**Power controller for a magnetically levitated turbomolecular pump**

**Who needs it and why**
- Builders of vacuum process tools run a pump whose rotor floats on magnets. One box must levitate it, drive it, brake it and report to the tool.

**The pump (fixed)**
- Three-phase motor: 60 V, 450 W during a run-up of about 6 minutes to 35,000 rpm.
- Ten bearing coils of 8 ohm: 0.4 A on average, peaks of 3 A. Five position sensors, three Hall switches.
- Motor cable: MIL-DTL-5015, insert 18-1. Bearing cable: MIL-DTL-26482, insert 22-55.

**Goals**
- If mains fails, the rotor stays afloat until it is below 8,000 rpm, with no outside power.
- Local start, stop and settings; five conditions seen at a glance; two lines of text. The front wipes clean with alcohol.
- Whatever needs replacing every few years can be changed on site without soldering.
- A cable entry is kept for a later temperature control option.

**Limits**
- Supply 200 to 240 V, 50/60 Hz, at most 1.0 kVA, through a MIL-DTL-5015 18-10 inlet.
- Front: half of a 19 inch rack, 3U (213 x 132 mm), M3 holes on 198 x 122.5 mm. Behind it are a panel cut-out of 203 x 116 mm with R8 corners and an adjustable shelf. It also stands on a bench.
- Depth at most 500 mm without plugs; mass at most 8 kg.
- Continuous duty in room air, 0 to 40 °C.
- IP20; IEC 61010-1, earth path at most 0.1 ohm.
- Tool interfaces: 34-way rectangular remote socket and D-sub 9 for RS-485 at the rear; D-sub 9 for RS-232C in front.

**Volume and maker**
- 1,500 a year.
- A sheet-metal and electronics shop. It has no plastic moulds of its own, and its press brake keeps one inside radius.

The designer's answer:

**1. What the pump draws**

The motor takes 450 W / 60 V = 7.5 A. A bearing coil at its 3 A peak needs 3 x 8 = 24 V, so a 60 V bus leaves 36 V to change its current quickly. One 60 V bus therefore serves both. At average current the ten coils lose 10 x 0.4² x 8 = 13 W. With amplifiers, logic and fan I size the bus for 500 W, or 8.3 A.

**2. From mains to 60 V within 8 kg**

A mains-frequency transformer is simple, but a 500 VA toroid weighs about 4 kg and would take this 6.2 kg box past 8 kg. I use a resonant half bridge with an ETD49 ferrite transformer, whose two core halves weigh 124 g. With 16 turns to 6 + 6 it gives 325 / 2 x 6 / 16 = 61 V at 230 V mains. At 200 V that falls to 283 / 2 x 6 / 16 = 53 V, which the resonant circuit must raise at least 60 / 53 = 1.13 times; its values are still to be worked out. A 6 mm barrier parts the windings.

At 88 % efficiency the input is 500 / 0.88 = 570 W. A bare capacitor input has a power factor near 0.55, which makes 1.04 kVA and breaks the limit. A second converter could correct this, at the price of more hot devices. One bought 2.2 mH choke should bring the figure to about 0.9 kVA. At 200 V the limit of 1.0 kVA is 5 A, so the breaker is a 7.5 A type.

**3. Staying afloat without mains**

A battery would add mass and wear out. The rotor already holds up to 450 W x 360 s = 160 kJ, so the motor becomes a generator and feeds the bearings. They should work down to a bus of about 10 V, which I estimate at 6,500 rpm. A 3 A peak needs 24 V merely to flow and more to rise quickly, though, and the generator alone gives 24 V only down to 24 / 10 x 6,500 = 15,600 rpm. Before the rotor is that slow the inverter must step the voltage up, as it does when braking; how far above 24 V, and whether it can hold that down to 8,000 rpm, has to be worked out and tested.

When the tool stops the pump, a 22 ohm resistor takes the surplus: 66² / 22 = 198 W at a bus of 66 V. A separate 10 ohm resistor on the right side runs the rotor down once the bus is below about 10 V and the electronics have lost their supply; it then takes at most 10² / 10 = 10 W.

**4. Two storeys of boards**

The space on the floor measures 193.6 x 399.6 mm, or 77,400 mm². The connector space behind the baffle, the heat sinks and the choke leave about 51,000 mm². The two power boards (68 x 236) and the two signal boards (80 x 240) need 70,500 mm². One level is too small.

The power boards stay low beside their heat sinks. The bearing and control boards lie above them on three cross brackets between two side rails. Mains keeps to the right, motor and coils to the left.

**5. One tunnel for the heat**

Sinks on the two side walls would need two ducts. Instead, two equal sinks face each other in the middle and their fins form one tunnel. The power devices sit on the outer faces, where a screwdriver reaches them with a side panel off.

- The converter's devices lose 6 + 2 x 4 + 3 x 5 = 29 W and the inverter's 7 x 2 = 14 W.
- An 80 mm fan moves about 13 l/s. A 120 mm fan is taller than the case, which measures 111 mm.
- A polycarbonate baffle sends about 3 l/s through the tunnel and the rest along the boards.
- The tunnel air warms by 43 W / 3.6 W/K = 12 K. Each sink has 0.052 m² of surface in the tunnel; at 20 W/m²K the hotter one stands 29 / (0.052 x 20) = 28 K above the air.
- In a 40 °C room that makes 80 °C at the tunnel's warm end, exactly the limit I allow. A thermistor on each sink lets the processor cut power back.

The 189 inlet slots in cover and sides give 11,700 mm², 2.6 times the area of the fan's 76 mm bore.

**6. A case that passes the rack cut-out**

Floor, subpanel and rear panel are one folded sheet of 1.2 mm steel. The cover and each side come off separately, which a one-piece hood would not allow. The rails back the seam between them.

The case is 196 mm wide, or 201.8 over its screw heads, against 203. With the feet off it is 115.2 mm high over screw heads and clip tips, against 116. That margin needs low-headed screws on top and under the side tabs. The case sits 1.4 mm above the plate's middle, so it slides in low and rises once its front top screw is through. On a bench, 14 mm feet hold the front plate 1 mm clear.

**7. A front that wipes clean**

Separate push buttons would leave gaps for dirt. A single PET overlay covers eight snap switches and carries their embossed keys. Five lamps show the conditions and a 20 x 2 display gives the text. The overlay lies on a galvanised keypad plate that clamps the 2 mm aluminium front plate against the subpanel. Notched corners leave the rack holes free.

Lamp holes, a slot for a mode switch and a hole for a contrast trimmer would let alcohol in from a wet cloth. The overlay therefore runs unbroken over the lamps, whose tips end 0.2 mm behind it; the print on its back leaves a clear spot before each. The keys set mode and contrast, and a digital potentiometer on the panel board gives the contrast voltage.

A bought dust cap is 18.7 mm wide and would leave over 7 mm of the serial socket's 34 x 15 mm window open at each side. The front socket has a routed cap instead. It grips the shell, and its 40 x 21 mm rim laps 3 mm over the overlay all round.

**8. A crowded rear panel**

The fan sits outside, so it takes no room from the connectors' tails. Its three-way plug passes 9.5 mm holes in the rear panel and baffle, so a new fan needs no soldering. A shelf carries the mains filter on top and the interface board underneath, with earthed steel between them. A plugged 20 mm hole waits for the temperature option.

**Making the pieces at 1,500 a year**

- Chassis, cover, sides, strip, rails, brackets and shelf: cut flat and folded, all with a 1.2 mm inside radius. Extruded collars and clinched fasteners give threads in thin sheet.
- Board angles: 9,000 a year justify a progressive die.
- Heat sinks: sawn from an extrusion, then drilled and tapped. Fins 2 mm thick with 6 mm gaps suit the die.
- Baffle, insulator, lens, pads and labels: die-cut. The baffle's two feet are bent hot.
- Overlay: printed on its back, embossed hot, then routed.
- Serial cap: routed from 8 mm polyethylene sheet.
- Front and keypad plates: laser-cut flat.
- Circuit boards: etched, placed and soldered; the transformer is wound on a bought former.

**Bought**

- Fan and guard, breaker, receptacles, filter, choke, resistors, display, switches, transformer former and cores, and all nylon clips. This avoids any mould of our own.

**Assembly**

1. Press the fasteners into the chassis; fit feet, mains earth lead, strip, insulator, choke and baffle.
2. Join each power board to its sink with three angles, screw the devices down, then solder them, so that no lead is strained.
3. Fit both stages, the brake resistor, fan, shelf, breaker and receptacles.
4. Lay the lower wiring while the sides are open.
5. Build the keypad unit and screw it on over the front plate.
6. Add sides with rails, brackets, upper boards and ribbons; test with a pump; close the cover.

**Check against the brief**

The step-up of section 3 is not worked out yet, and the model that follows doesn't have it; release waits for it.

- Front plate 213 x 132 mm, holes 198 x 122.5 mm, cut-out: met as drawn, with 0.8 mm to spare in height and 1.2 mm in width; tolerances for folding and paint have to be set within that.
- Depth: met; 439 mm from face screws to fan screws, against 500 mm.
- Mass: met; 6.2 kg calculated, of 8 kg allowed.
- Supply at most 1.0 kVA: to be tested; 0.9 kVA estimated.
- Motor and bearing power: to be tested, once the resonant circuit's values are worked out. The converter's control loop and the processor's program need a prototype.
- Afloat to below 8,000 rpm: not met for 3 A peaks, which end above 15,600 rpm as it stands; at average current to be tested, 6,500 rpm estimated.
- 0 to 40 °C, continuous: to be tested; the sink has no margin at its warm end. If it runs hotter, the baffle's windows must be partly covered once the plugs are through, to send more air through the tunnel, or the sinks must grow.
- IP20: met; slots are 3.2 mm wide and the guard's rings 6.1 mm apart, where a 12.5 mm ball must not enter.
- IEC 61010-1 and 0.1 ohm: to be tested. Chassis, cover, sides and front plate are painted all over in the model; bare contact faces at the earth studs and where these parts are screwed together must be added first.
- Local control, five conditions, two lines: met with eight keys, five lamps and the 20 x 2 display. Wipe-clean front: met with the serial cap on, as the display's lens is glued 3 mm all round behind its window; while a plug is in that socket, the window round it is open, so the manual must ask for the cap before wiping.
- Replacement without soldering: met for the fan, though the case must be opened to unplug it. The life of the boards' electrolytic capacitors has yet to be calculated.
- Entry for the later option: met by the plugged 20 mm hole.
- Connectors: the shells and inserts match; the pin-outs must be checked against the pump's cables.
- One bend radius, no own moulds: met; the overlay needs only an embossing tool.

Three trade-offs remain. The sinks cannot hold 198 W of braking: in a 40 °C room about 40 / (1/2.1 + 1/3.6) = 53 W is continuous, the inverter's own losses included, so a hot box stops the pump more slowly, in up to 160 kJ / 53 W = 50 minutes. Whether the tool can wait that long is an open question to the buyer; if not, the sinks must grow. The eighteen harnesses take about an hour of hand work. The shelf comes out only after the upper boards, brackets, sides, breaker and receptacles.

design.py (build123d, millimetres) builds the pieces and their assembly, and ends with product, the parts list, where each made piece names the folder of its shop programs. Its other words: bodies: what moves as one, the first standing still; joins: how the copies of a body hold; joints: a tree, each at 0 in the pose drawn; holds_by: the pair that keeps a setting, or hand, or load; order: each copy with the way it comes from, and how far; show: about six seconds of the product at work; in_place: wound, tied or threaded where it sits; yearly: how many are made in a year; spec: the ratings, loads, sizes and flows of such a product; harnesses: wires and cables with their ends, holds and runs, cut to length. Part 1 of 2:

FILE: design.py
"""Half-rack power controller for a magnetically levitated turbomolecular pump."""
from math import atan2, hypot, tau

from build123d import *


# Case. Its sheets share one datum: the middle of the subpanel's face, at bench level.
T, R = 1.2, 1.2  # sheet, inside bend radius
BEND = T + R
HALF, LENGTH, FLOOR, TOP = 98, 403, 14, 124
INNER, DECK, CEILING, REAR = HALF - T, FLOOR + T, TOP - T, LENGTH - 1
WALL_HALF, WALL_TOP = INNER - BEND, CEILING - 0.4
SKIRT, SIDE_TOP, LIP = 104.5, 104.2, 9  # the seam lies between the first two
COLLAR, CLEAR3, CLEAR4 = 1.1, 3.4, 4.5
LOOSE3, PLAY = 4, 0.8  # M3 holes that line up across bends; cut-outs over their units
POST, POST4 = 4.2, 5.4  # shanks of M3 and M4 self-clinching fasteners
FLANGE, FLANGE_Z, EAR, EAR_Z = 17, (19, 103.5), 33, 89
TOP_SCREWS, TAB, RELIEF = [(0, 10), (-48, 391)], 20, 3
SCREW_Y, COVER_Z, SIDE_Z = [26 + 122 * i for i in range(4)], 114, 97.5
COVER_SCREWS, RAIL_SCREWS = [(y, COVER_Z) for y in SCREW_Y], [(y, SIDE_Z) for y in SCREW_Y[1:3]]
FLANGE_SCREWS = [(10, 43), (SCREW_Y[0], SIDE_Z), (SCREW_Y[3], SIDE_Z), (SCREW_Y[3], 27)]
SLOT_L, SLOT_W, SLOT_PITCH, SLOT_ROW = 20, 3.2, 7, 22
TOP_VENT_Y, TOP_VENTS = 44, (8, 9)
SIDE_VENTS = [(23.5 + SLOT_PITCH * i, 29 + SLOT_ROW * j) for j in range(3) for i in range(22)]
STRIP_Y, STRIP_Z, STRIP_WINDOW = 76, 27.5, (75, 10)
STRIP_L, STRIP_TOP, STRIP_FOOT = 96, 38, 17
STRIP_SCREWS, COAST_SCREWS = ([(STRIP_Y + s * d, STRIP_Z) for s in (-1, 1)] for d in (43, 33))
RIGHT_VENTS = [(y, z) for y, z in SIDE_VENTS if z > STRIP_TOP or not 25 < y < 132]
STRIP_FEET = [(85, y) for y, _ in STRIP_SCREWS]
FOOT_Y = (18, 344)
FEET = [(x, y) for x in (-68, 68) for y in FOOT_Y]
TIE_X, TIE_Y, TIE_L, TIE_REACH = 87, FOOT_Y[1], 60, 17  # a tab of each side holds the floor down by the rear foot
TIE_SCREWS = [(-TIE_X, TIE_Y), (TIE_X, TIE_Y)]
EARTH_STUDS = [(42, 345), (-62, 378)]  # the mains earth's own; pump earth and sensor screen
LUG_T, LUG_L, LUGS = 0.8, 13, [(0, 0, 0), (1, 0, -90), (1, 1, -150)]  # stud, place in its stack, angle
LABEL_T, WARNING, RATING, APPROVAL = 0.1, (82, 25), (80, 35), (46, 27)
PORT_LABEL, PORT_LABELS = (20, 8), [(-36, 27.5), (-38.5, 19)]  # both of one size

# Front, as (x, z)
PLATE_W, PLATE_H, PLATE_T, PLATE_Z = 213, 132, 2, 67  # half of a 19 inch rack, 3U
RACK_HOLES = (198, 122.5)  # M3 round a panel cut-out of 203 x 116, R8; the case stands on a shelf behind it
KEYPAD_W, KEYPAD_H, NOTCH = 208, 129, 12
FILM, EMBOSS = 0.28, 0.7
KEY_GAP = 0.2  # between switch and overlay
KEYPAD_Y = -PLATE_T - T
FACE_SCREWS = [(-86, 105), (86, 105)]
FACE_STUDS = [(-87, 27), (87, 27)]
OPENING = (160, 94)
KEYS, KEY, KEY_TRAVEL = [(-55 + 24 * i, z) for z in (62.5, 44) for i in range(4)], (16, 12, 3), 0.3
LAMPS = [(41, z) for z in (97, *(67.5 - 8.5 * i for i in range(4)))]
DISPLAY, WINDOW, LENS, LENS_T = (-19.5, 92), (82, 16), (88, 22), 1.5
DISPLAY_POSTS = [(DISPLAY[0] + x, DISPLAY[1] + z) for x in (-54, 54) for z in (-14.5, 14.5)]  # 20 x 2 module
DISPLAY_SIZE, DISPLAY_BEZEL, DISPLAY_PINS = (116, 37), (97, 28, 8.5), -54  # backlit; the lens lies on the bezel
SERIAL, SERIAL_WINDOW, D_SUB_PITCH = (61, 27), (34, 15), 25
PANEL_POSTS = [(-43, 53), (5, 53), (-62, 27), (37, 27), (73, 42), (73, 105)]
PANEL_SIZE, PANEL_Y, DISPLAY_Y = (158, 91), KEYPAD_Y + 12, KEYPAD_Y + 10

# Rear, as (x, z)
FAN, FAN_SIZE, FAN_DEPTH, FAN_PITCH, FAN_BORE = (6, 81.5), 80, 25, 71.5, 76
FAN_LEAD, BUSH_D = (-21, 36), 9.5  # below the fan, and wide enough for its plug
FAN_HUB, FAN_STRUT = 35, 345  # the leads leave the hub along this strut
FAN_TIE = (-47, 368)  # their strain relief on the floor
WIRE = 1.6
BREAKER, BEZEL, BREAKER_PITCH, ROCK = (70, 105), (29.5, 14.5), 38, 24
BREAKER_DEPTH, BREAKER_TABS, BLADE = 36, (22, 10), 8  # line to load, pole to pole; a tab's length
MAINS, MOTOR, PITCH_18, BODY_18 = (65.5, 72), (-53.5, 78.5), 27, 25.4  # MIL-DTL-5015 shell 18
BEARINGS, PITCH_22, BODY_22 = (-73, 39), 31.8, 31.4  # MIL-DTL-26482 shell 22
SHELL_FLANGE, INSERT_18 = 2.5, 20.6
INSERT_TAIL, SHELL_TAIL = 13, 12
BLANK, BLANK_HOLE = (-79.5, 107), 20
EARTH, SHELF_SCREWS = (84.5, 47.5), [(-45, 47.5), (72.5, 47.5)]
REMOTE_X, BUS_X, PORT_Z, REMOTE_PITCH = 62, 11.5, 27.5, 42
REMOTE_SUNK, BUS_SUNK = 3.5, 5  # flanges behind the panel's face
PORT_WINDOWS = [(REMOTE_X, 28.5, 55, 19), (10.5, PORT_Z, 34, 17)]  # sills clear of the bend
PORT_Y, PORT_H, PORT_EAR = REAR - 14.5, 12.8, 2.4  # both sockets are screwed to the shelf by their ears
PORT_POSTS = [(x + s * pitch / 2, PORT_Y) for x, pitch in ((REMOTE_X, REMOTE_PITCH), (BUS_X, D_SUB_PITCH)) for s in (-1, 1)]

# Inside
PCB = 1.6
RAIL_Z, RAIL_TOP, RAIL_FOOT, RAIL_L, RAIL_NOTCH = 84, 120.5, 15, 384, 18
RAIL_Y = (SCREW_Y[0] + SCREW_Y[-1]) / 2
BRACKET_Y, BRACKET = [-114, 0, 114], (186, 20, 8)  # from the rails' middle
BRACKET_EAR, BRACKET_X = 13, 88
SADDLE_X, SADDLE_W, SNAP_HOLE = (-64, -32, 24, 64), 12, 4.8  # bearing supply, two for crossing leads, mains
SADDLES, CLIPS = [(0, 0), (2, 1), (2, 3)], [(0, 1), (0, 2), (0, 3), (1, 3)]  # bracket and hole
CLIP_BORE, CLIP_DROP = 6.4, 11  # grips the bus and the choke's sleeve, clear of the flanges
RAIL_TAB, RAIL_TAB_Y = (39, 16), 57  # carries a ribbon clamp on the left and a mains saddle on the right
UPPER_X, UPPER_SIZE, UPPER_POST, UPPER_Z = 42, (80, 240), 34, RAIL_Z + T + 8
UPPER_POSTS = [(s * UPPER_POST, y) for y in BRACKET_Y for s in (-1, 1)]
BRACKET_POSTS = [(s * UPPER_X + k * UPPER_POST, 0) for s in (-1, 1) for k in (-1, 1)]
SHELF_X, SHELF_Y, SHELF_Z, SHELF_TAB, SHELF_TAB_TOP = (-51, 91), 350, 40.5, 12, 53
SHELF_LEG, SHELF_FOOT, SHELF_FEET = (-4, 32), 17, [(3, 361), (25, 361)]
SHELF_GAP = (-39, 369, -8, REAR)  # for the ribbon's plug and the fan lead
FILTER, FILTER_PITCH = (33, 370), 54  # its screws end clear of the interface board's pins
FILTER_TAB = (26.5, 10, 20.4)  # a tab's middle
FILTER_POSTS = [(FILTER[0] + s * FILTER_PITCH / 2, FILTER[1]) for s in (-1, 1)]
INTERFACE, INTERFACE_SIZE, INTERFACE_Z = (25, 375.5), (128, 43), SHELF_Z - 5
INTERFACE_POSTS = [(-33, 361), (83, 361)]
CHOKE, CHOKE_PITCH = (30, 52), (68, 30)
BRAKE_SIZE, BRAKE_PITCH = (180, 45, 8), 170  # lies on both heat sinks
BRAKE_BODY, COAST_BODY = 158, 54  # the resistors' leads leave at one end of these
TUNNEL = (-4, 211)
SINK_L, SINK_H, SINK_ROOT, SINK_FACE, FIN, FIN_TIP, FINS = 240, 50, 15, 21, 2, 1, 7  # from the fin tunnel's middle
SINK_MID, SINK_TOP, PROBE_Y = (SINK_ROOT + SINK_FACE) / 2, DECK + SINK_H, 100
SINK_FEET, SINK_TAP, SINK_DRILL = [(SINK_MID, y) for y in (-70, 70)], 7, 10
SINK_HEADS = [(SINK_MID, s * y, SINK_H) for y in (BRAKE_PITCH / 2, PROBE_Y) for s in (-1, 1)]
DEVICE_Y, DEVICE_Z = [88 - 22 * i for i in range(9)], 29
PAD, PAD_L, PAD_Y = 0.5, 98, sum(DEVICE_Y[:4]) / 4
BRIDGE_AT, SWITCHES_AT, DIODES_AT, INVERTER_AT = 0, (2, 3), (6, 7, 8), (0, 2, 3, 5, 6, 7, 8)  # places along the sink
ANGLE_Y, ANGLE_W, ANGLE_X = (-113, 0, 113), 10, 29.5  # angles tie each board to its sink
ANGLE_POSTS = [(ANGLE_X, y) for y in ANGLE_Y]
SINK_HOLES = sorted({*DEVICE_Y, *ANGLE_Y})
BAFFLE_Y, BAFFLE_T, BAFFLE_HALF, BAFFLE_TOP = 335, 1.5, 95, 122
BAFFLE_FEET, BAFFLE_FOOT, BAFFLE_HOLE = [(-40, 341), (28, 341)], (16, 12), 5.7
BAFFLE_WINDOW, BAFFLE_WINDOWS = (28, 18), [(-52, 66), (62, 66)]  # pass the motor and mains plugs, and the boards' share of the air
BAFFLE_NOTCHES = [(-41, 34, 13), (-17, 26, 18), (32, 26, 15)]  # middle, width, depth: coil bundle, ribbon, sensor cable
BAFFLE_FAN_LEAD = (-66, 40)
BAFFLE_TIES = [(4, 98, 0), (-35, 98, 0), (-78, 55, 90), (34, 72, 0), (34, 60, 0), (-68, 110, 50)]  # x, z, angle: sensor cable three times, live, neutral, coils
MOUNT, CLAMP, CLAMP_BASE, CLAMP_GAP = (9, 10, 4.5), (31, 10, 4.5), 2.2, 1.1  # tie mount, ribbon clamp
RAIL_CLAMP_X, BAFFLE_CLAMP = 78, (-20, 73)
DEVICE_T, LEAD_X = 5, SINK_FACE + PAD + 3
FET_LEADS, DIODE_LEADS, BRIDGE_LEADS = (-5.45, 0, 5.45), (-5.45, 5.45), (-12.5, -2.5, 5, 12.5)  # TO-247, GBJ
LOWER_X, LOWER_SIZE, LOWER_Z = 56, (68, 236), FLOOR + 8
BOND_POST = (80, -110)  # earths the bus return
POWER_POSTS = [(85, 110), (85, -52), BOND_POST]
INVERTER_POSTS = [(85, -110), (85, 0), (85, 110)]
TRANSFORMER, CORE_Z, CORE_GAP = (60, -15), 24, 0.2
CORE_W, CORE_L, CORE_LEG, CORE_BORE, CORE_WINDOW = 48.7, 24.7, 16.3, 37, 18.1  # ETD 49
FORMER_D, COIL_D, COIL_L, BARRIER = 19.5, 30, 13.5, 6
FORMER_PINS = [(5.08 * x, 20.32 * y) for x, y in ((-3.5, 1), (3.5, 1), (-3.5, -1), (3.5, -1), (-0.5, -1))]
PLUGS = {"power": {"mains": (66, 108), "bus": (62, -110), "link": (44, -110)},
         "inverter": {"bus": (63, 110), "motor": (48, -107), "brake": (45, 110), "link": (76, 110), "coast": (64, 91), "bearings": (80, 91),
                      "fan": (72, -111), "sinks": (70, -103), "control": (82, 23)},
         "bearing": {"coils": (0, 113), "supply": (-21, -112), "control": (34, -26)},
         "control": {"sensors": (-10, 113), "interface": (33, 88), "bearing": (-34, -26), "inverter": (-34, -90), "panel": (20, -112)},
         "panel": {"control": (62, 88), "display": (-72, 52)}, "interface": {"control": (23.5, 376)}}
COIL_NETS = [f"{side}{i}" for side in "AB" for i in range(10)]  # by the header's pins
SENSOR_NETS = [f"S{i}{side}" for i in range(5) for side in "PM"] + "CARRIER GND PICKUP T_MOTOR HALL_SUPPLY GND HALL0 HALL1 HALL2 GND".split()

STAGES = [Pos(*TUNNEL) * Rot(0, 0, a) for a in (0, 180)]  # converter, inverter
BOARDS = {"power": STAGES[0] * Pos(0, 0, LOWER_Z), "inverter": STAGES[1] * Pos(0, 0, LOWER_Z),
          "bearing": Pos(-UPPER_X, RAIL_Y, UPPER_Z), "control": Pos(UPPER_X, RAIL_Y, UPPER_Z),
          "panel": Pos(0, PANEL_Y + PCB, 0) * Rot(90, 0, 0), "interface": Pos(0, 0, INTERFACE_Z) * Rot(0, 180, 0)}
UP, DOWN, CUT = (Align.CENTER, Align.CENTER, Align.MIN), (Align.CENTER, Align.CENTER, Align.MAX), Mode.SUBTRACT


def square(at, across, along=None):
    return [(at[0] + i * across / 2, at[1] + j * (along or across) / 2) for i in (-1, 1) for j in (-1, 1)]


def staged(stage, points):
    return [tuple((stage * Pos(*p)).position)[:2] for p in points]


def spiral(contact):
    """Sorts the 22-55 insert's sockets as they are lettered: ring by ring inward, anticlockwise from the key."""
    return -round(hypot(*contact) / 3.3), atan2(-contact[0], contact[1]) % tau


LETTERS = [*"ABCDEFGHJKLMNPRSTUVWXYZabcdefghijkmnpqrstuvwxyz", *(2 * c for c in "ABCDEFGH")]
GRID = [(3 * i, 3.45 * (j + i % 2 / 2)) for i in range(-4, 5) for j in range(-4, 5)]
BEARING_PINS = dict(zip(LETTERS, sorted((p for p in GRID if hypot(*p) < 13), key=spiral)))
MOTOR_PINS = dict(zip("ABCDEFGHIJ", sorted(square((0, 0), 5.4, 13) + square((0, 0), 13, 5.2) + [(0, 2.6), (0, -2.6)], key=spiral)))
MAINS_PINS = dict(zip("DACB", square((0, 0), 6.8)))
SHELL_SCREWS = square(MAINS, PITCH_18) + square(MOTOR, PITCH_18) + square(BEARINGS, PITCH_22)
BREAKER_SCREWS = [(BREAKER[0] + s * BREAKER_PITCH / 2, BREAKER[1]) for s in (-1, 1)]
REAR_HOLES = [(FAN, FAN_BORE), (MAINS, BODY_18 + PLAY), (MOTOR, BODY_18 + PLAY), (BEARINGS, BODY_22 + PLAY), (BLANK, BLANK_HOLE),
              (FAN_LEAD, BUSH_D), (EARTH, POST4), *[(p, CLEAR3) for p in BREAKER_SCREWS], *[(p, LOOSE3) for p in SHELF_SCREWS]]
REAR_WINDOWS = PORT_WINDOWS + [(*BREAKER, BEZEL[0] + PLAY, BEZEL[1] + PLAY)]
LOWER_POSTS = staged(STAGES[0], POWER_POSTS) + staged(STAGES[1], INVERTER_POSTS)
CHOKE_POSTS = square(CHOKE, *CHOKE_PITCH)
PROBES = [(TUNNEL[0] + s * SINK_MID, TUNNEL[1] + PROBE_Y) for s in (1, -1)]  # at the warm end of each sink
FLOOR_SCREWS = STRIP_FEET + SHELF_FEET + [p for stage in STAGES for p in staged(stage, SINK_FEET)]


# Places on the case's faces, with z pointing outward
def front(x, z, y=0):
    return Pos(x, y, z) * Rot(90, 0, 0)


def rear(x, z, out=0):
    return Pos(x, REAR + out, z) * Rot(0, 0, 180) * Rot(90, 0, 0)


def side(s, y, z, x=HALF):
    return Pos(s * x, y, z) * Rot(0, 0, 90 * s) * Rot(90, 0, 0)


def under(x, y, z=FLOOR):
    return Pos(x, y, z) * Rot(180, 0, 0)


def on_sink(stage, y, out=PAD):
    return STAGES[stage] * side(1, y, DECK + DEVICE_Z, SINK_FACE + out)


def under_bracket(i, hole):
    return Pos(SADDLE_X[hole], RAIL_Y + BRACKET_Y[i], RAIL_Z + T) * Rot(0, 0, 90 * (hole in (1, 2)))


# What holds and earths the wiring
SADDLE_AT = [under_bracket(*p) for p in SADDLES] + [Pos(SADDLE_X[-1], RAIL_Y + RAIL_TAB_Y, RAIL_Z)]
CLIP_AT = [under_bracket(*p) for p in CLIPS]
MOUNT_AT = [front(x, z, BAFFLE_Y) * Rot(0, 0, a) for x, z, a in BAFFLE_TIES] + [under(*FAN_TIE, DECK) * Rot(0, 0, 90)]
CLAMP_AT = [under(-RAIL_CLAMP_X, RAIL_Y - RAIL_TAB_Y, RAIL_Z + T), front(*BAFFLE_CLAMP, BAFFLE_Y) * Rot(0, 0, -5)]
LUG_AT = [Pos(*EARTH_STUDS[i], DECK + k * LUG_T) * Rot(0, 0, a) for i, k, a in LUGS]


# Features that many pieces share
def folded(*corners, t=T, r=R):
    """Section of a bent sheet, from the corners of its middle line."""
    with BuildSketch() as section:
        with BuildLine():
            FilletPolyline(*corners, radius=r + t / 2)
        trace(line_width=t)
    return section.sketch


def holes(places, d, depth=T):
    with Locations(*places):
        Cylinder(d / 2, 2 * depth, mode=CUT)


def collars(places, d=3):
    """Extruded and tapped holes, nearly as long as a nut; the collar stands behind the sheet."""
    with Locations(*places):
        Cylinder((d + T) / 2, T + COLLAR, align=DOWN)
    holes(places, d, T + COLLAR)


def window(place, w, h):
    with Locations(place):
        Box(w, h, T, align=DOWN, mode=CUT)


def block(at, *size, **how):
    with Locations(*at):
        Box(*size, **{"align": UP, **how})


def boss(at, d, h, **how):
    with Locations(*at):
        Cylinder(d / 2, h, **{"align": UP, **how})


# Case
def make_chassis():
    """Floor, subpanel and rear panel in one sheet."""
    with BuildPart() as chassis:
        with BuildSketch(Plane.YZ):
            add(folded((T / 2, WALL_TOP), (T / 2, FLOOR + T / 2), (REAR - T / 2, FLOOR + T / 2), (REAR - T / 2, WALL_TOP)))
        extrude(amount=WALL_HALF, both=True)
        x, z = INNER - T / 2, CEILING - T / 2
        for wall, tip, low in ((T / 2, FLANGE, FLANGE_Z[0]), (T / 2, EAR, EAR_Z), (REAR - T / 2, REAR - FLANGE, FLANGE_Z[0])):
            with BuildSketch(Plane.XY.offset(low)):
                add(folded((-x, tip), (-x, wall), (x, wall), (x, tip)))
            extrude(amount=FLANGE_Z[1] - low)
        for (at, _), wall, tip in zip(TOP_SCREWS, (T / 2, REAR - T / 2), (FLANGE, REAR - FLANGE)):
            block([(at, wall, WALL_TOP - RELIEF)], TAB + 2 * RELIEF, T, RELIEF, mode=CUT)
            with BuildSketch(Plane.YZ.offset(at)):
                add(folded((wall, WALL_TOP - RELIEF), (wall, z), (tip, z)))
            extrude(amount=TAB / 2, both=True)
        window(front(0, PLATE_Z), *OPENING)
        holes([front(*p) for p in FACE_STUDS], CLEAR3)
        holes([under(*p) for p in FLOOR_SCREWS], LOOSE3)
        for x, z, w, h in REAR_WINDOWS:
            window(rear(x, z), w, h)
        for p, d in REAR_HOLES:
            holes([rear(*p)], d)
        holes([under(*p) for p in LOWER_POSTS + CHOKE_POSTS], POST)
        holes([front(*p) for p in FACE_SCREWS] + [under(*p) for p in FEET], POST4)
        holes([under(*p) for p in EARTH_STUDS], 4)
        holes([under(*p) for p in BAFFLE_FEET + [FAN_TIE]], SNAP_HOLE)
        collars([rear(*p) for p in SHELL_SCREWS + square(FAN, FAN_PITCH)] + [Pos(*p, CEILING) for p in TOP_SCREWS])
        collars([side(s, *p, INNER) for s in (-1, 1) for p in FLANGE_SCREWS] + [under(*p) for p in TIE_SCREWS])
    return chassis.part


def make_cover():
    with BuildPart() as cover:
        x, z = HALF - T / 2, TOP - T / 2
        with BuildSketch(Plane.XZ):
            add(folded((-x, SKIRT), (-x, z), (x, z), (x, SKIRT)))
        extrude(amount=LENGTH, dir=(0, 1, 0))
        with BuildSketch(Pos(0, TOP_VENT_Y, TOP)):
            with GridLocations(SLOT_ROW, SLOT_PITCH, *TOP_VENTS):
                SlotOverall(SLOT_L, SLOT_W)
        extrude(amount=-T, mode=CUT)
        holes([side(s, *p) for s in (-1, 1) for p in COVER_SCREWS] + [Pos(*p, TOP) for p in TOP_SCREWS], LOOSE3)
    return cover.part


def side_panel(s, vents):
    with BuildPart() as panel:
        x, z = s * (HALF - T / 2), FLOOR - T / 2
        with BuildSketch(Plane.XZ):
            add(folded((x, SIDE_TOP), (x, z), (s * (HALF - LIP), z)))
        extrude(amount=LENGTH, dir=(0, 1, 0))
        block([(s * (HALF - (LIP + TIE_REACH) / 2), TIE_Y, FLOOR - T)], TIE_REACH - LIP, TIE_L, T)
        with BuildSketch(Plane.YZ.offset(x)):
            with Locations(*vents):
                SlotOverall(SLOT_L, SLOT_W, rotation=90)
        extrude(amount=T, both=True, mode=CUT)
        holes([side(s, *p) for p in FLANGE_SCREWS + RAIL_SCREWS] + [under(s * TIE_X, TIE_Y)], LOOSE3)
    return panel.part


def make_left_side():
    return side_panel(-1, SIDE_VENTS)


def make_right_side():
    with BuildPart() as panel:
        add(side_panel(1, RIGHT_VENTS))
        window(side(1, STRIP_Y, STRIP_Z), *STRIP_WINDOW)
        holes([side(1, *p) for p in STRIP_SCREWS], LOOSE3)
    return panel.part


def make_side_strip():
    """Closes the right side's window and carries the run-down resistor."""
    with BuildPart() as strip:
        with BuildSketch(Plane.XZ.offset(-STRIP_Y)):
            add(folded((INNER - T / 2, STRIP_TOP), (INNER - T / 2, DECK + T / 2), (INNER - STRIP_FOOT, DECK + T / 2)))
        extrude(amount=STRIP_L / 2, both=True)
        holes([side(1, *p, INNER) for p in COAST_SCREWS], CLEAR3)
        collars([side(1, *p, INNER) for p in STRIP_SCREWS] + [under(*p, DECK) for p in STRIP_FEET])
    return strip.part


def make_rail():
    """Backs the seam between cover and side, and carries the cross brackets."""
    with BuildPart() as rail:
        with BuildSketch(Plane.XZ):
            add(folded((-T / 2, RAIL_TOP - RAIL_Z), (-T / 2, T / 2), (-RAIL_FOOT, T / 2)))
        extrude(amount=RAIL_L / 2, both=True)
        block([(0, s * RAIL_L / 2) for s in (-1, 1)], 2 * RAIL_FOOT, 2 * RAIL_NOTCH, SKIRT - RAIL_Z, mode=CUT)
        block([(-(RAIL_FOOT + RAIL_TAB[0]) / 2, RAIL_TAB_Y)], RAIL_TAB[0] - RAIL_FOOT, RAIL_TAB[1], T)
        holes([(x - INNER, RAIL_TAB_Y) for x in (SADDLE_X[-1], RAIL_CLAMP_X)], SNAP_HOLE)
        collars([side(1, y - RAIL_Y, z - RAIL_Z, 0) for y, z in COVER_SCREWS + RAIL_SCREWS])
        holes([under(BRACKET_X - INNER, y, 0) for y in BRACKET_Y], POST)
    return rail.part


def make_cross_bracket():
    length, width, depth = BRACKET
    with BuildPart() as bracket:
        y = (width - T) / 2
        with BuildSketch(Plane.YZ):
            add(folded((-y, T - depth), (-y, T / 2), (y, T / 2), (y, T - depth)))
        extrude(amount=length / 2 - BRACKET_EAR, both=True)
        Box(length, width - 2 * BEND, T, align=UP)
        holes([(s * BRACKET_X, 0) for s in (-1, 1)], LOOSE3)
        holes([(x, 0) for x in SADDLE_X], SNAP_HOLE)
        holes(BRACKET_POSTS, POST)
    return bracket.part


def make_shelf():  # screens the interface board from the mains filter above it
    with BuildPart() as shelf:
        z = SHELF_Z - T / 2
        block([(sum(SHELF_X) / 2, (SHELF_Y + REAR) / 2, SHELF_Z - T)], SHELF_X[1] - SHELF_X[0], REAR - T - SHELF_Y - 2 * BEND - T, T)
        x0, y0, x1, y1 = SHELF_GAP
        window(Pos((x0 + x1) / 2, (y0 + y1) / 2, SHELF_Z), x1 - x0, y1 - y0)
        with BuildSketch(Plane.YZ.offset(SHELF_LEG[0])):
            add(folded((SHELF_Y + 10, z), (SHELF_Y + 1.5 * T, z), (SHELF_Y + 1.5 * T, DECK + T / 2), (SHELF_Y + SHELF_FOOT, DECK + T / 2)))
        extrude(amount=SHELF_LEG[1] - SHELF_LEG[0], dir=(1, 0, 0))
        with BuildSketch(*[Plane.YZ.offset(x) for x, _ in SHELF_SCREWS]):
            add(folded((REAR - 10, z), (REAR - 1.5 * T, z), (REAR - 1.5 * T, SHELF_TAB_TOP)))
        extrude(amount=SHELF_TAB / 2, both=True)
        collars([rear(*p, -T) for p in SHELF_SCREWS] + [under(*p, DECK) for p in SHELF_FEET])
        holes([(*p, SHELF_Z) for p in INTERFACE_POSTS + PORT_POSTS + FILTER_POSTS], POST)
    return shelf.part


def baffle_wall():
    with BuildSketch() as wall:
        with Locations((0, (DECK + BAFFLE_TOP) / 2)):
            Rectangle(2 * BAFFLE_HALF, BAFFLE_TOP - DECK)
        for places, size in (([(TUNNEL[0], DECK)], (2 * SINK_ROOT, 2 * SINK_H)), (BAFFLE_WINDOWS, BAFFLE_WINDOW),
                             *[([(x, BAFFLE_TOP)], (width, 2 * depth)) for x, width, depth in BAFFLE_NOTCHES],
                             ([(s * INNER, RAIL_Z + T) for s in (-1, 1)], (2 * RAIL_FOOT + RELIEF, 2 * RELIEF)),
                             ([(at, DECK) for at, _ in BAFFLE_FEET], (BAFFLE_FOOT[0] + 2 * RELIEF, 4 * RELIEF))):
            with Locations(*places):
                Rectangle(*size, mode=CUT)
        for places, d in (([p[:2] for p in BAFFLE_TIES] + [BAFFLE_CLAMP], SNAP_HOLE), ([BAFFLE_FAN_LEAD], BUSH_D)):
            with Locations(*places):
                Circle(d / 2, mode=CUT)
    return wall.sketch


def make_baffle():  # makes the fan draw through the fin tunnel
    t, (width, length) = BAFFLE_T, BAFFLE_FOOT
    with BuildPart() as baffle:
        extrude(baffle_wall(), t)
        with BuildSketch(*[Plane.YZ.offset(x) for x, _ in BAFFLE_FEET]):
            add(folded((DECK + 2 * RELIEF, t / 2), (DECK + t / 2, t / 2), (DECK + t / 2, -length), t=t, r=t))
        extrude(amount=width / 2, both=True)
        holes([front(x, BAFFLE_Y - y, DECK) for x, y in BAFFLE_FEET], BAFFLE_HOLE, t)
    return baffle.part


def film(w, h, t, radius=1):
    with BuildPart() as sheet:
        with BuildSketch():
            RectangleRounded(w, h, radius)
        extrude(amount=t)
    return sheet.part


def make_warning_label():
    return film(*WARNING, LABEL_T)


def make_rating_label():
    return film(*RATING, LABEL_T)


def make_approval_label():
    return film(*APPROVAL, LABEL_T)


def make_port_label():
    return film(*PORT_LABEL, LABEL_T)


# Front
def make_front_plate():
    with BuildPart() as plate:
        with BuildSketch(Pos(0, PLATE_Z)):
            RectangleRounded(PLATE_W, PLATE_H, 1.5)
            RectangleRounded(*OPENING, 1, mode=CUT)
        extrude(amount=PLATE_T)
        holes(square((0, PLATE_Z), *RACK_HOLES) + FACE_STUDS, CLEAR3, PLATE_T)
        holes(FACE_SCREWS, CLEAR4, PLATE_T)
    return plate.part


def keypad_outline(display):
    with BuildSketch() as outline:
        with Locations((0, PLATE_Z)):
            Rectangle(KEYPAD_W, KEYPAD_H)
            with GridLocations(KEYPAD_W, KEYPAD_H, 2, 2):
                RectangleRounded(2 * NOTCH, 2 * NOTCH, 4, mode=CUT)
        for at, size in ((DISPLAY, display), (SERIAL, SERIAL_WINDOW)):
            with Locations(at):
                RectangleRounded(*size, 1, mode=CUT)
        with Locations(*FACE_SCREWS):
            Circle(CLEAR4 / 2, mode=CUT)
    return outline.sketch


def make_keypad_plate():
    with BuildPart() as plate:
        extrude(keypad_outline((LENS[0] + 0.6, LENS[1] + 0.6)), T)
        holes(KEYS, 10)
        holes(LAMPS, CLEAR3)
        holes(PANEL_POSTS + DISPLAY_POSTS, POST)
        holes(FACE_STUDS, 3)
    return plate.part


def key_pillows():
    w, h, r = KEY
    with BuildPart() as pillows:
        with BuildSketch():
            with Locations(*KEYS):
                RectangleRounded(w + 2 * EMBOSS, h + 2 * EMBOSS, r + EMBOSS)
        extrude(amount=EMBOSS, taper=45)
    return pillows.part


def make_overlay():
    with BuildPart() as overlay:
        extrude(keypad_outline(WINDOW), FILM)
        with Locations((0, 0, FILM)):
            add(key_pillows())
        add(key_pillows(), mode=CUT)
    return overlay.part


def make_lens():
    return film(*LENS, LENS_T)


def make_serial_cap():  # grips the socket's shell; its rim lies on the overlay all round the window
    with BuildPart() as cap:
        with Locations((0, 0, 6 + FILM)):
            add(film(SERIAL_WINDOW[0] + 6, SERIAL_WINDOW[1] + 6, 3 - FILM, 2))
        block([(0, 0, 1)], 19, 13, 5 + FILM)
        d_shape(-0.04, 1, 5, CUT)
    return cap.part


# Power stages and boards
def make_heat_sink():  # two face each other as a tunnel
    with BuildPart() as sink:
        with BuildSketch(Plane.XZ) as section:
            with Locations(((SINK_ROOT + SINK_FACE) / 2, SINK_H / 2)):
                Rectangle(SINK_FACE - SINK_ROOT, SINK_H)
            with Locations(((FIN_TIP + SINK_ROOT) / 2, SINK_H / 2)), GridLocations(0, (SINK_H - FIN) / (FINS - 1), 1, FINS):
                Rectangle(SINK_ROOT - FIN_TIP, FIN)
            fillet(section.vertices().filter_by_position(Axis.X, 0, SINK_ROOT), 0.8)
        extrude(amount=SINK_L / 2, both=True)
        holes([side(1, y, DEVICE_Z, SINK_FACE) for y in SINK_HOLES], 3, SINK_FACE - SINK_ROOT)
        holes(SINK_FEET + SINK_HEADS, 3, SINK_TAP)
        holes(SINK_FEET + SINK_HEADS, 2.5, SINK_DRILL)
    return sink.part


def make_thermal_pad():
    with BuildPart() as pad:
        with Locations((0, SINK_H / 2 - DEVICE_Z)):
            add(film(PAD_L, SINK_H - 2, PAD))
        holes([(y - PAD_Y, 0) for y in DEVICE_Y[:4]], 3.2)
    return pad.part


def make_board_angle():  # sets the board against its sink before the leads are soldered
    x, z = SINK_FACE + T / 2, LOWER_Z + PCB + T / 2
    with BuildPart() as angle:
        with BuildSketch(Plane.XZ):
            add(folded((x, DECK + DEVICE_Z + ANGLE_W / 2), (x, z), (ANGLE_X + ANGLE_W / 2, z)))
        extrude(amount=ANGLE_W / 2, both=True)
        holes([side(1, 0, DECK + DEVICE_Z, SINK_FACE)], CLEAR3)
        collars([under(ANGLE_X, 0, LOWER_Z + PCB)])
    return angle.part


def make_insulator():
    with BuildPart() as sheet:
        with Locations((LOWER_X + 2.5, 48)):  # under the mains half of the power board
            add(film(LOWER_SIZE[0] + 6, 144, PAD))
        holes(POWER_POSTS[:1], 5)
    return sheet.part


def board(middle, size, posts, leads=(), lead_d=1.5, corner=None):
    with BuildPart() as bare:
        with BuildSketch():
            with Locations(middle):
                Rectangle(*size)
            if corner:  # cut away from this point outward
                at, align = corner
                with Locations(at):
                    RectangleRounded(*size, 1, align=align, mode=CUT)
        extrude(amount=PCB)
        holes(posts, 3.2, PCB)
        if leads:
            holes(leads, lead_d, PCB)
    return bare.part


def lead_holes(place, leads):
    return [(LEAD_X, DEVICE_Y[place] + y) for y in leads]


def lamp_holes(x, z):
    return [(x, z - 1.27), (x, z + 1.27)]


def lock_holes(x, y, pitch=D_SUB_PITCH):
    return [(x - pitch / 2, y), (x + pitch / 2, y)]


def former_holes():
    return [(TRANSFORMER[0] + x, TRANSFORMER[1] + y) for x, y in FORMER_PINS]


def make_power_board():
    rows = [(BRIDGE_AT, BRIDGE_LEADS), *[(i, FET_LEADS) for i in SWITCHES_AT], *[(i, DIODE_LEADS) for i in DIODES_AT]]
    return board((LOWER_X, 0), LOWER_SIZE, POWER_POSTS + ANGLE_POSTS, [p for row in rows for p in lead_holes(*row)] + former_holes())


def make_inverter_board():
    return board((LOWER_X, 0), LOWER_SIZE, INVERTER_POSTS + ANGLE_POSTS, [p for i in INVERTER_AT for p in lead_holes(i, FET_LEADS)])


def make_bearing_board():
    return board((0, 0), UPPER_SIZE, UPPER_POSTS)


def make_control_board():
    return board((0, 0), UPPER_SIZE, UPPER_POSTS)


def make_panel_board():  # leaves the display and its screws free
    corner = (DISPLAY[0] + DISPLAY_SIZE[0] / 2 + 1, DISPLAY[1] - DISPLAY_SIZE[1] / 2 - 1), (Align.MAX, Align.MIN)
    return board((0, PLATE_Z), PANEL_SIZE, PANEL_POSTS + lock_holes(*SERIAL), [p for lamp in LAMPS for p in lamp_holes(*lamp)], 0.9, corner)


def make_interface_board():  # leaves the fan lead's grommet free
    corner = (-SHELF_GAP[2], PORT_Y - 5), (Align.MIN, Align.MIN)
    return board((-INTERFACE[0], INTERFACE[1]), INTERFACE_SIZE, [(-x, y) for x, y in INTERFACE_POSTS + PORT_POSTS], corner=corner)


def make_winding():
    with BuildPart() as coil:
        Cylinder(COIL_D / 2, COIL_L, align=UP)
        Hole(FORMER_D / 2)
    return coil.part


# Bought units
def make_former():  # two chambers
    with BuildPart() as former:
        end = BARRIER / 2 + COIL_L
        Cylinder(FORMER_D / 2, 2 * end)
        Cylinder(CORE_BORE / 2 - 1, BARRIER)
        for turn in (Rot(0, 0, 0), Rot(0, 180, 0)):
            boss([turn * Pos(0, 0, end)], CORE_BORE - 2, 1.2)
            block([turn * Pos(0, 7 - CORE_Z, end)], 50, 14, 7)
        Hole(CORE_LEG / 2 + 0.1)
        boss([Pos(x, -CORE_Z, -y) * Rot(90, 0, 0) for x, y in FORMER_PINS], 1.2, 3.5)
    return former.part


def make_core():
    with BuildPart() as core:
        Box(CORE_W, CORE_LEG, CORE_L, align=UP)
        Cylinder(CORE_BORE / 2, CORE_WINDOW, align=UP, mode=CUT)
        boss([(0, 0, CORE_GAP)], CORE_LEG - 0.02, CORE_WINDOW - CORE_GAP)
    return core.part


def make_device(width, leads):  # a power semiconductor about its screw hole
    with BuildPart() as device:
        block([(0, -4.5)], width, 21, DEVICE_T)
        Hole(1.8)
        block([(x, -19.5, LEAD_X - SINK_FACE - PAD - 0.3) for x in leads], 1.2, 9, 0.6)
    return device.part


def make_brake_resistor():
    length, width, height = BRAKE_SIZE
    with BuildPart() as resistor:
        Box(width, length, 1.5, align=UP)
        Box(width, BRAKE_BODY, height, align=UP)
        holes(square((0, 0), 2 * SINK_MID, BRAKE_PITCH), LOOSE3, 2)
    return resistor.part


def make_choke():  # EI 57 core on a foot plate
    with BuildPart() as choke:
        Box(78, 40, 1.5, align=UP)
        Box(57, 22, 49, align=UP)
        block([(0, 0, 11)], 38, 42, 28)
        holes(square((0, 0), *CHOKE_PITCH), LOOSE3, 2)
    return choke.part


def make_coast_resistor():
    with BuildPart() as resistor:
        Box(74, 16, 1, align=DOWN)
        Box(COAST_BODY, 16, 7, align=DOWN)
        holes([(y - STRIP_Y, 0) for y, _ in COAST_SCREWS], CLEAR3)
    return resistor.part


def make_filter():
    with BuildPart() as can:
        Box(64, 14, 1, align=UP)
        Box(44, 32, 29, align=UP)
        holes([(s * FILTER_PITCH / 2, 0) for s in (-1, 1)], CLEAR3)
    return can.part


def make_filter_terminal():  # an insulator with two 6.3 tabs
    with BuildPart() as end:
        block([(22.5, 0, 15.4)], 1, 30, 10)
        x, y, z = FILTER_TAB
        block([(x, s * y, z - 0.4) for s in (-1, 1)], 7, 6.3, 0.8)
    return end.part


def make_fan_frame():
    with BuildPart() as frame:
        add(film(FAN_SIZE, FAN_SIZE, FAN_DEPTH, 4))
        with BuildSketch(Plane.XY.offset(4)):  # pockets between the flanges
            with GridLocations(0, FAN_SIZE - 14, 1, 2):
                Rectangle(FAN_PITCH - 8.5, 14)
            Circle(FAN_SIZE / 2 - 0.3, mode=CUT)
        extrude(amount=FAN_DEPTH - 8, mode=CUT)
        Hole(FAN_BORE / 2)
        holes(square((0, 0), FAN_PITCH), 4.3, FAN_DEPTH)
        block([Rot(0, 0, FAN_STRUT) * Pos(40, 0, FAN_DEPTH - 2)], 6, 5, 2, mode=CUT)  # the leads' slot
        boss([(0, 0, FAN_DEPTH - 3)], FAN_HUB, 3)
        boss([(0, 0, 5)], 8, FAN_DEPTH - 8)
        for angle, width in ((105, 3), (225, 3), (FAN_STRUT, 7)):
            block([Rot(0, 0, angle) * Pos(28, 0, FAN_DEPTH - 3)], 23, width, 2)
    return frame.part


def make_fan_rotor():  # flat blades
    with BuildPart() as rotor:
        with PolarLocations(24, 7), Locations(Pos(0, 0, 10.5) * Rot(40, 0, 0)):
            Box(28, 22, 1.2)
        Cylinder(FAN_BORE / 2 - 1, FAN_DEPTH, align=UP, mode=Mode.INTERSECT)
        boss([(0, 0, 2)], 34, FAN_DEPTH - 5.2)
        boss([(0, 0, 5)], 8.1, FAN_DEPTH, mode=CUT)
    return rotor.part


def make_fan_guard():
    eye, ring_z = FAN_PITCH / 2, 2.2
    arm_z = ring_z + WIRE - 0.3
    with BuildPart() as guard:
        leg = [(eye - 2.2, WIRE / 2 + 0.1), (eye - 4.5, WIRE / 2 + 0.1), (eye - 8, arm_z)]
        with BuildLine() as arm:
            FilletPolyline(*[(a, a, z) for a, z in leg], (0, 0, arm_z), *[(a, -a, z) for a, z in leg[::-1]], radius=[2, 2, 9, 2, 2])
        with BuildSketch(Plane(arm.wire() @ 0, z_dir=arm.wire() % 0)):
            Circle(WIRE / 2 - 0.15)
        sweep()
        mirror(about=Plane.YZ)
        boss(square((0, 0), FAN_PITCH), 7.8, WIRE)
        holes(square((0, 0), FAN_PITCH), 4.3, WIRE)
        with Locations((0, 0, ring_z)):
            for i in range(1, 6):
                Torus(7.7 * i, WIRE / 2)
    return guard.part


def make_bush():  # split, to go round a lead that has its plug on
    with BuildPart() as bush:
        boss([(0, 0, -T - 1)], BUSH_D + 2, 1)
        boss([(0, 0, -T)], BUSH_D - 0.1, T)
        Cone(BUSH_D / 2 + 0.4, BUSH_D / 2 - 0.3, 3, align=UP)
        Hole(BUSH_D / 2 - 1.2)
        block([(0, -BUSH_D / 2, -T - 1)], 2.6, BUSH_D, 6, mode=CUT)
    return bush.part


def arrow(grip):
    """A slit stem that snaps through a hole."""
    Cylinder(SNAP_HOLE / 2 - 0.1, grip, align=UP)
    with Locations((0, 0, grip)):
        Cone(SNAP_HOLE / 2 + 0.4, 1.5, 3, align=UP)
    Box(2, 8, grip + 3, align=UP, mode=CUT)


def make_saddle():
    with BuildPart() as saddle:
        arrow(T)
        Box(SADDLE_W + 3, 5, 19, align=DOWN)
        block([(0, 0, -2.5)], SADDLE_W, 5, 15, align=DOWN, mode=CUT)
        block([(0, 0, -19)], 1, 5, 2, mode=CUT)
    return saddle.part


def make_cable_clip():  # springs open at its slit
    with BuildPart() as clip:
        arrow(T)
        with BuildSketch(Plane.XZ):
            for size in ((10, 1.5), (3, CLIP_DROP)):
                Rectangle(*size, align=(Align.CENTER, Align.MAX))
            with Locations((0, -CLIP_DROP)):
                Circle(CLIP_BORE / 2 + 1.2)
                Circle(CLIP_BORE / 2, mode=CUT)
                Rectangle(CLIP_BORE, 2, align=(Align.MIN, Align.CENTER), mode=CUT)
        extrude(amount=2.5, both=True)
    return clip.part


def make_tie_mount():  # the bundle lies along x
    with BuildPart() as mount:
        arrow(BAFFLE_T)
        Box(*MOUNT, align=DOWN)
        block([(0, 0, -1.5)], 3.2, MOUNT[1], 1.6, align=DOWN, mode=CUT)
    return mount.part


def make_ribbon_clamp():  # its lid hinges at one end and latches at the other
    length, width, _ = CLAMP
    with BuildPart() as clamp:
        arrow(BAFFLE_T)
        Box(*CLAMP, align=DOWN)
        block([(0, 0, -CLAMP_BASE)], length - 4, width, CLAMP_GAP, align=DOWN, mode=CUT)
        block([(length / 2, 0, -CLAMP_BASE)], 4, width, 0.2, align=DOWN, mode=CUT)
    return clamp.part


def make_rivet():
    with BuildPart() as rivet:
        arrow(T + BAFFLE_T)
        Cylinder(4.5, 1.5, align=DOWN)
    return rivet.part


def shell(flange, pitch, barrel, length, body):
    """A square-flanged round receptacle, with its solder cups as one block behind."""
    with BuildPart() as part:
        add(film(flange, flange, SHELL_FLANGE, 4))
        Cylinder(barrel / 2, length, align=UP)
        chamfer(part.edges().sort_by(Axis.Z)[-1], 0.6)
        Cylinder(body / 2, SHELL_TAIL, align=DOWN)
        holes(square((0, 0), pitch), 3.2, SHELL_FLANGE)
    return part.part

def make_shell_18():  # MIL-DTL-5015; coupling thread 1 1/8-18 as rings
    barrel, pitch = 28.6, 25.4 / 18
    with BuildPart() as socket:
        add(shell(35, PITCH_18, barrel, 21.5, BODY_18))
        with BuildSketch(Plane.XZ):
            with Locations((barrel / 2, 14)), GridLocations(0, pitch, 1, 9):
                RegularPolygon(0.75, 3, rotation=180)
        revolve(axis=Axis.Z, mode=CUT)
        boss([(0, 0, 6)], 24.4, 16, mode=CUT)
        block([(0, 12, 6)], 1.6, 2.4, 14)
        Hole(INSERT_18 / 2)
    return socket.part


def make_mains_inlet():  # MIL-DTL-5015, 18-10 pins; shell, insulator and pins as one
    with BuildPart() as inlet:
        boss([(*p, 6) for p in MAINS_PINS.values()], 2.4, 11)
        fillet(inlet.edges().group_by(Axis.Z)[-1], 1)
        add(make_shell_18())
        boss([(0, 0, -SHELL_TAIL)], INSERT_18, SHELL_TAIL + 6)
    return inlet.part


def make_motor_insert():  # MIL-DTL-5015, 18-1 sockets
    with BuildPart() as insert:
        boss([(0, 0, -INSERT_TAIL)], INSERT_18, INSERT_TAIL + 21)
        holes([(*p, 21) for p in MOTOR_PINS.values()], 2.4, 12)
    return insert.part


def make_bearing_socket():  # MIL-DTL-26482, 22-55 sockets; three bayonet pins, five keyways; shell and insulator as one
    with BuildPart() as socket:
        add(shell(40, PITCH_22, 35, 20, BODY_22))
        boss([(0, 0, 10)], 31, 10, mode=CUT)
        block([Rot(0, 0, a) * Pos(15.5, 0, 10) for a in (88, 195, 228, 302, 350)], 1.8, 2, 10, mode=CUT)
        boss([(0, 0, 10)], 28.6, 9)
        holes([(*p, 19) for p in BEARING_PINS.values()], 2, 8)
        boss([Rot(0, 0, a) * Pos(17, 0, 16) * Rot(0, 90, 0) for a in (30, 150, 270)], 2, 2)
    return socket.part


def make_blanking_plug():
    with BuildPart() as plug:
        Cylinder(13.3, 1.5, align=UP)
        fillet(plug.edges().sort_by(Axis.Z)[-1], 1)
        Cylinder(BLANK_HOLE / 2 - 0.1, T, align=DOWN)
        with Locations((0, 0, -T)):  # four snap fingers
            Cone(BLANK_HOLE / 2 - 0.4, BLANK_HOLE / 2 + 0.4, 4, align=DOWN)
        Cylinder(BLANK_HOLE / 2 - 1, 6, align=DOWN, mode=CUT)
        block([Rot(0, 0, 0), Rot(0, 0, 90)], 24, 5, 6, align=DOWN, mode=CUT)
    return plug.part


def make_breaker():
    with BuildPart() as breaker:
        block([(0, 0, -T)], *BEZEL, T + 2.5)
        block([(0, 0, -T)], 44, 16, 4, align=DOWN)
        block([(0, 0, -T)], 32, 19, BREAKER_DEPTH, align=DOWN)
        block([(*p, -T - BREAKER_DEPTH) for p in square((0, 0), *BREAKER_TABS)], 0.8, 6.3, BLADE, align=DOWN)
        block([(0, 0, -7)], 25, 11, 10, mode=CUT)
        holes([(s * BREAKER_PITCH / 2, 0, -T) for s in (-1, 1)], 3, 4)
        Cylinder(1, 12, rotation=(90, 0, 0))
    return breaker.part


def make_rocker():
    with BuildPart() as rocker:
        with BuildSketch(Plane.XZ):
            Polygon((-11, -3), (11, -3), (11, 5.4), (0, 3.2), (-11, 5.4), align=None)
            Circle(1.05, mode=CUT)
        extrude(amount=5.3, both=True)
    return rocker.part


def d_shape(more, z, height, mode=Mode.ADD):
    with BuildSketch() as outline:
        Trapezoid(17.3 + 2 * more, 7.9 + 2 * more, 80, rotation=180)
        fillet(outline.vertices(), 2.4 + more)
    extrude(Pos(0, 0, z) * outline.sketch, height, mode=mode)


def make_d_sub(depth=6):  # DE-9 socket of IEC 60807-3, lock blocks with 4-40 threads 25.0 apart
    with BuildPart() as socket:
        Box(30.8, PORT_H, depth, align=DOWN)
        d_shape(0, 0, 5.8)
        block(lock_holes(0, 0), 5.6, 12.4, 5.5)
        holes([(*p, 5.5) for p in lock_holes(0, 0)], 2.8, 5.5)
        holes([(1.385 * i, -1.42 if i % 2 else 1.42, 5.8) for i in range(-4, 5)], 1.1, 5)
    return socket.part


def angled_housing(pitch, sunk):  # turns the contacts down into the board, between two screw ears
    reach = REAR - sunk - PORT_Y
    Box(pitch - 9, PORT_H, reach + 4, align=DOWN)
    block([(0, (PORT_EAR - PORT_H) / 2)], pitch + 5.8, PORT_EAR, reach + 4, align=DOWN)
    holes([front(x, -reach, y) for x, y in lock_holes(0, -PORT_H / 2, pitch)], 3.2, PORT_EAR)


def make_angled_d_sub():
    with BuildPart() as socket:
        add(make_d_sub(3))
        angled_housing(D_SUB_PITCH, BUS_SUNK)
    return socket.part


def make_dust_cap():
    with BuildPart() as cap:
        d_shape(0.7, 1, 5.5)
        d_shape(-0.04, 1, 4.8, CUT)
    return cap.part


def make_remote_socket():
    with BuildPart() as socket:
        Box(48, PORT_H, 4, align=DOWN)
        angled_housing(REMOTE_PITCH, REMOTE_SUNK)
        add(film(33.5, 10, 5))
        block(lock_holes(0, 0, REMOTE_PITCH), 5, 11, 4)
        holes([(*p, 4) for p in lock_holes(0, 0, REMOTE_PITCH)], 2.6, 4)
        holes([(2.65 * (i - 5.5), y, 5) for i in range(12) for y in (-3, 3)] + [(2.65 * (i - 5), 0, 5) for i in range(1, 11)], 1.5, 4)
        block([(-15, 0, 1)], 4, 1.8, 4, mode=CUT)
    return socket.part


def make_display():
    with BuildPart() as display:
        Box(*DISPLAY_SIZE, PCB, align=DOWN)
        Box(*DISPLAY_BEZEL, align=UP)
        block([(DISPLAY_PINS, 0, -PCB)], 5, 20.3, 8.5, align=DOWN)
        holes([(x - DISPLAY[0], z - DISPLAY[1]) for x, z in DISPLAY_POSTS], CLEAR3, PCB)
    return display.part


def make_key_switch():
    with BuildPart() as switch:
        Box(12, 12, 4, align=UP)
        boss([(0, 0, 1.5 - KEY_TRAVEL)], 7.1, 3, mode=CUT)
    return switch.part


def make_key_stem():
    with BuildPart() as stem:
        boss([(0, 0, 1.5)], 7, PANEL_Y - KEYPAD_Y + EMBOSS - KEY_GAP - 1.5)
    return stem.part


def make_lamp():
    with BuildPart() as lamp:
        Cylinder(1.5, 5.2, align=UP)
        fillet(lamp.edges().sort_by(Axis.Z)[-1], 1.4)
        Cylinder(1.9, 1, align=UP)
        block(lamp_holes(0, 0), 0.5, 0.5, 10, align=DOWN)
    return lamp.part


def make_foot():  # the screw bears on a moulded-in washer
    with BuildPart() as foot:
        Cone(9, 11, FLOOR, align=DOWN)
        boss([(0, 0, -4)], 10, FLOOR, align=DOWN, mode=CUT)
        Hole(2.1)
    return foot.part


def make_screw(d, length):
    """Cross-recessed pan head of ISO 7045 on a captive conical spring washer, pressed flat."""
    head, height, washer, thick = {3: (5.6, 2.4, 7, 0.5), 4: (8, 3.1, 9, 0.8)}[d]
    with BuildPart() as screw:
        boss([(0, 0, thick)], head, height)
        fillet(screw.edges().sort_by(Axis.Z)[-1], height * 0.55)
        Cylinder(washer / 2, thick, align=UP)
        Cylinder(d / 2, length - thick, align=DOWN)
        block([Pos(0, 0, thick + height / 3) * Rot(0, 0, a) for a in (0, 90)], d, d / 4, height, mode=CUT)
    return screw.part


def make_low_screw():
    """M3 x 6 binding head of JIS B 1111."""
    with BuildPart() as screw:
        Cylinder(3.15, 1.9, align=UP)
        fillet(screw.edges().sort_by(Axis.Z)[-1], 1.2)
        Cylinder(1.5, 6, align=DOWN)
        block([Pos(0, 0, 0.5) * Rot(0, 0, a) for a in (0, 90)], 3, 0.75, 2, mode=CUT)
    return screw.part


def make_nut(d, flats, height):
    with BuildPart() as nut:
        with BuildSketch():
            RegularPolygon(flats / 2, 6, major_radius=False)
        extrude(amount=height)
        Hole(d / 2)
    return nut.part


def make_post(d, length, bore=0):
    with BuildPart() as post:
        Cylinder(d / 2, length, align=UP)
        if bore:
            Hole(bore / 2)
    return post.part


def make_clinch_nut(d, shank, body):
    with BuildPart() as nut:
        Cylinder(body / 2, d / 2, align=UP)
        Cylinder(shank / 2, 0.9, align=DOWN)
        Hole(d / 2)
    return nut.part


def make_lug(d):
    with BuildPart() as lug:
        Cylinder(d / 2 + 2, LUG_T, align=UP)
        block([(5, 0)], 6, 4, LUG_T)
        block([(LUG_L - 3, 0)], 6, 4, 4)
        Hole(d / 2 + 0.15)
    return lug.part


if __name__ == "__main__":
    m3, m3_long, m3_fan, m4 = make_screw(3, 6), make_screw(3, 12), make_screw(3, 30), make_screw(4, 8)
    m3_short, m3_shell, m3_low, nut = make_screw(3, 5), make_screw(3, 8), make_low_screw(), make_nut(3, 5.5, 2.4)
    clinch, clinch4, saddle, clip, rivet = make_clinch_nut(3, POST, 6.3), make_clinch_nut(4, POST4, 7.9), make_saddle(), make_cable_clip(), make_rivet()
    post5, post8, post10, post12, stud = *[make_post(POST, n, 3) for n in (5, 8, 10, 12)], make_post(3, 10)
    rail, bracket, label, port_label = make_rail(), make_cross_bracket(), make_warning_label(), make_port_label()
    sink, pad, angle, probe = make_heat_sink(), make_thermal_pad(), make_board_angle(), make_lug(3)
    fet, diode, core, coil = make_device(16, FET_LEADS), make_device(16, DIODE_LEADS), make_core(), make_winding()
    switch, stem, lamp, foot = make_key_switch(), make_key_stem(), make_lamp(), make_foot()
    transformer = BOARDS["power"] * front(TRANSFORMER[0], PCB + CORE_Z, TRANSFORMER[1])
    devices = [(0, DEVICE_Y[i]) for i in (BRIDGE_AT, *SWITCHES_AT, *DIODES_AT)] + [(1, DEVICE_Y[i]) for i in INVERTER_AT]
    ports = [front(*SERIAL, PANEL_Y - 6), rear(BUS_X, PORT_Z, -BUS_SUNK) * Rot(0, 0, 180)]
    assembly = Compound(children=[
        Pos() * make_chassis(),  # Chassis-1
        Pos() * make_cover(),  # Cover-1
        Pos() * make_left_side(),  # Left side-1
        Pos() * make_right_side(),  # Right side-1
        Pos() * make_side_strip(),  # Side strip-1
        Pos() * make_shelf(),  # Shelf-1
        front(0, 0, BAFFLE_Y) * make_baffle(),  # Baffle-1
        *[under(*p, DECK + BAFFLE_T) * rivet for p in BAFFLE_FEET],  # Baffle rivet
        *[Pos(s * INNER, RAIL_Y, RAIL_Z) * Rot(0, 0, 90 - 90 * s) * rail for s in (-1, 1)],  # Rail
        *[Pos(0, RAIL_Y + y, RAIL_Z + T) * bracket for y in BRACKET_Y],  # Cross bracket
        *[Pos(*p, TOP) * label for p in ((0, 94), (0, 124.5), (0, 155), (-51, 371), (51, 371))],  # Warning label
        *[side(s, 222, 50.5) * label for s in (-1, 1)],  # Warning label
        side(1, 338, 44.5) * make_rating_label(),  # Rating label-1
        side(1, 354, 81.5) * make_approval_label(),  # Approval label-1
        *[rear(*p) * port_label for p in PORT_LABELS],  # Port label
        *[Pos(*p, FLOOR) * foot for p in FEET],  # Foot
        front(0, 0) * make_front_plate(),  # Front plate-1
        front(0, 0, -PLATE_T) * make_keypad_plate(),  # Keypad plate-1
        front(0, 0, KEYPAD_Y) * make_overlay(),  # Overlay-1
        front(*DISPLAY, KEYPAD_Y + LENS_T) * make_lens(),  # Lens-1
        front(*DISPLAY, DISPLAY_Y) * make_display(),  # Display-1
        *[front(*p, PANEL_Y) * switch for p in KEYS],  # Key switch
        *[front(*p, PANEL_Y) * stem for p in KEYS],  # Key stem
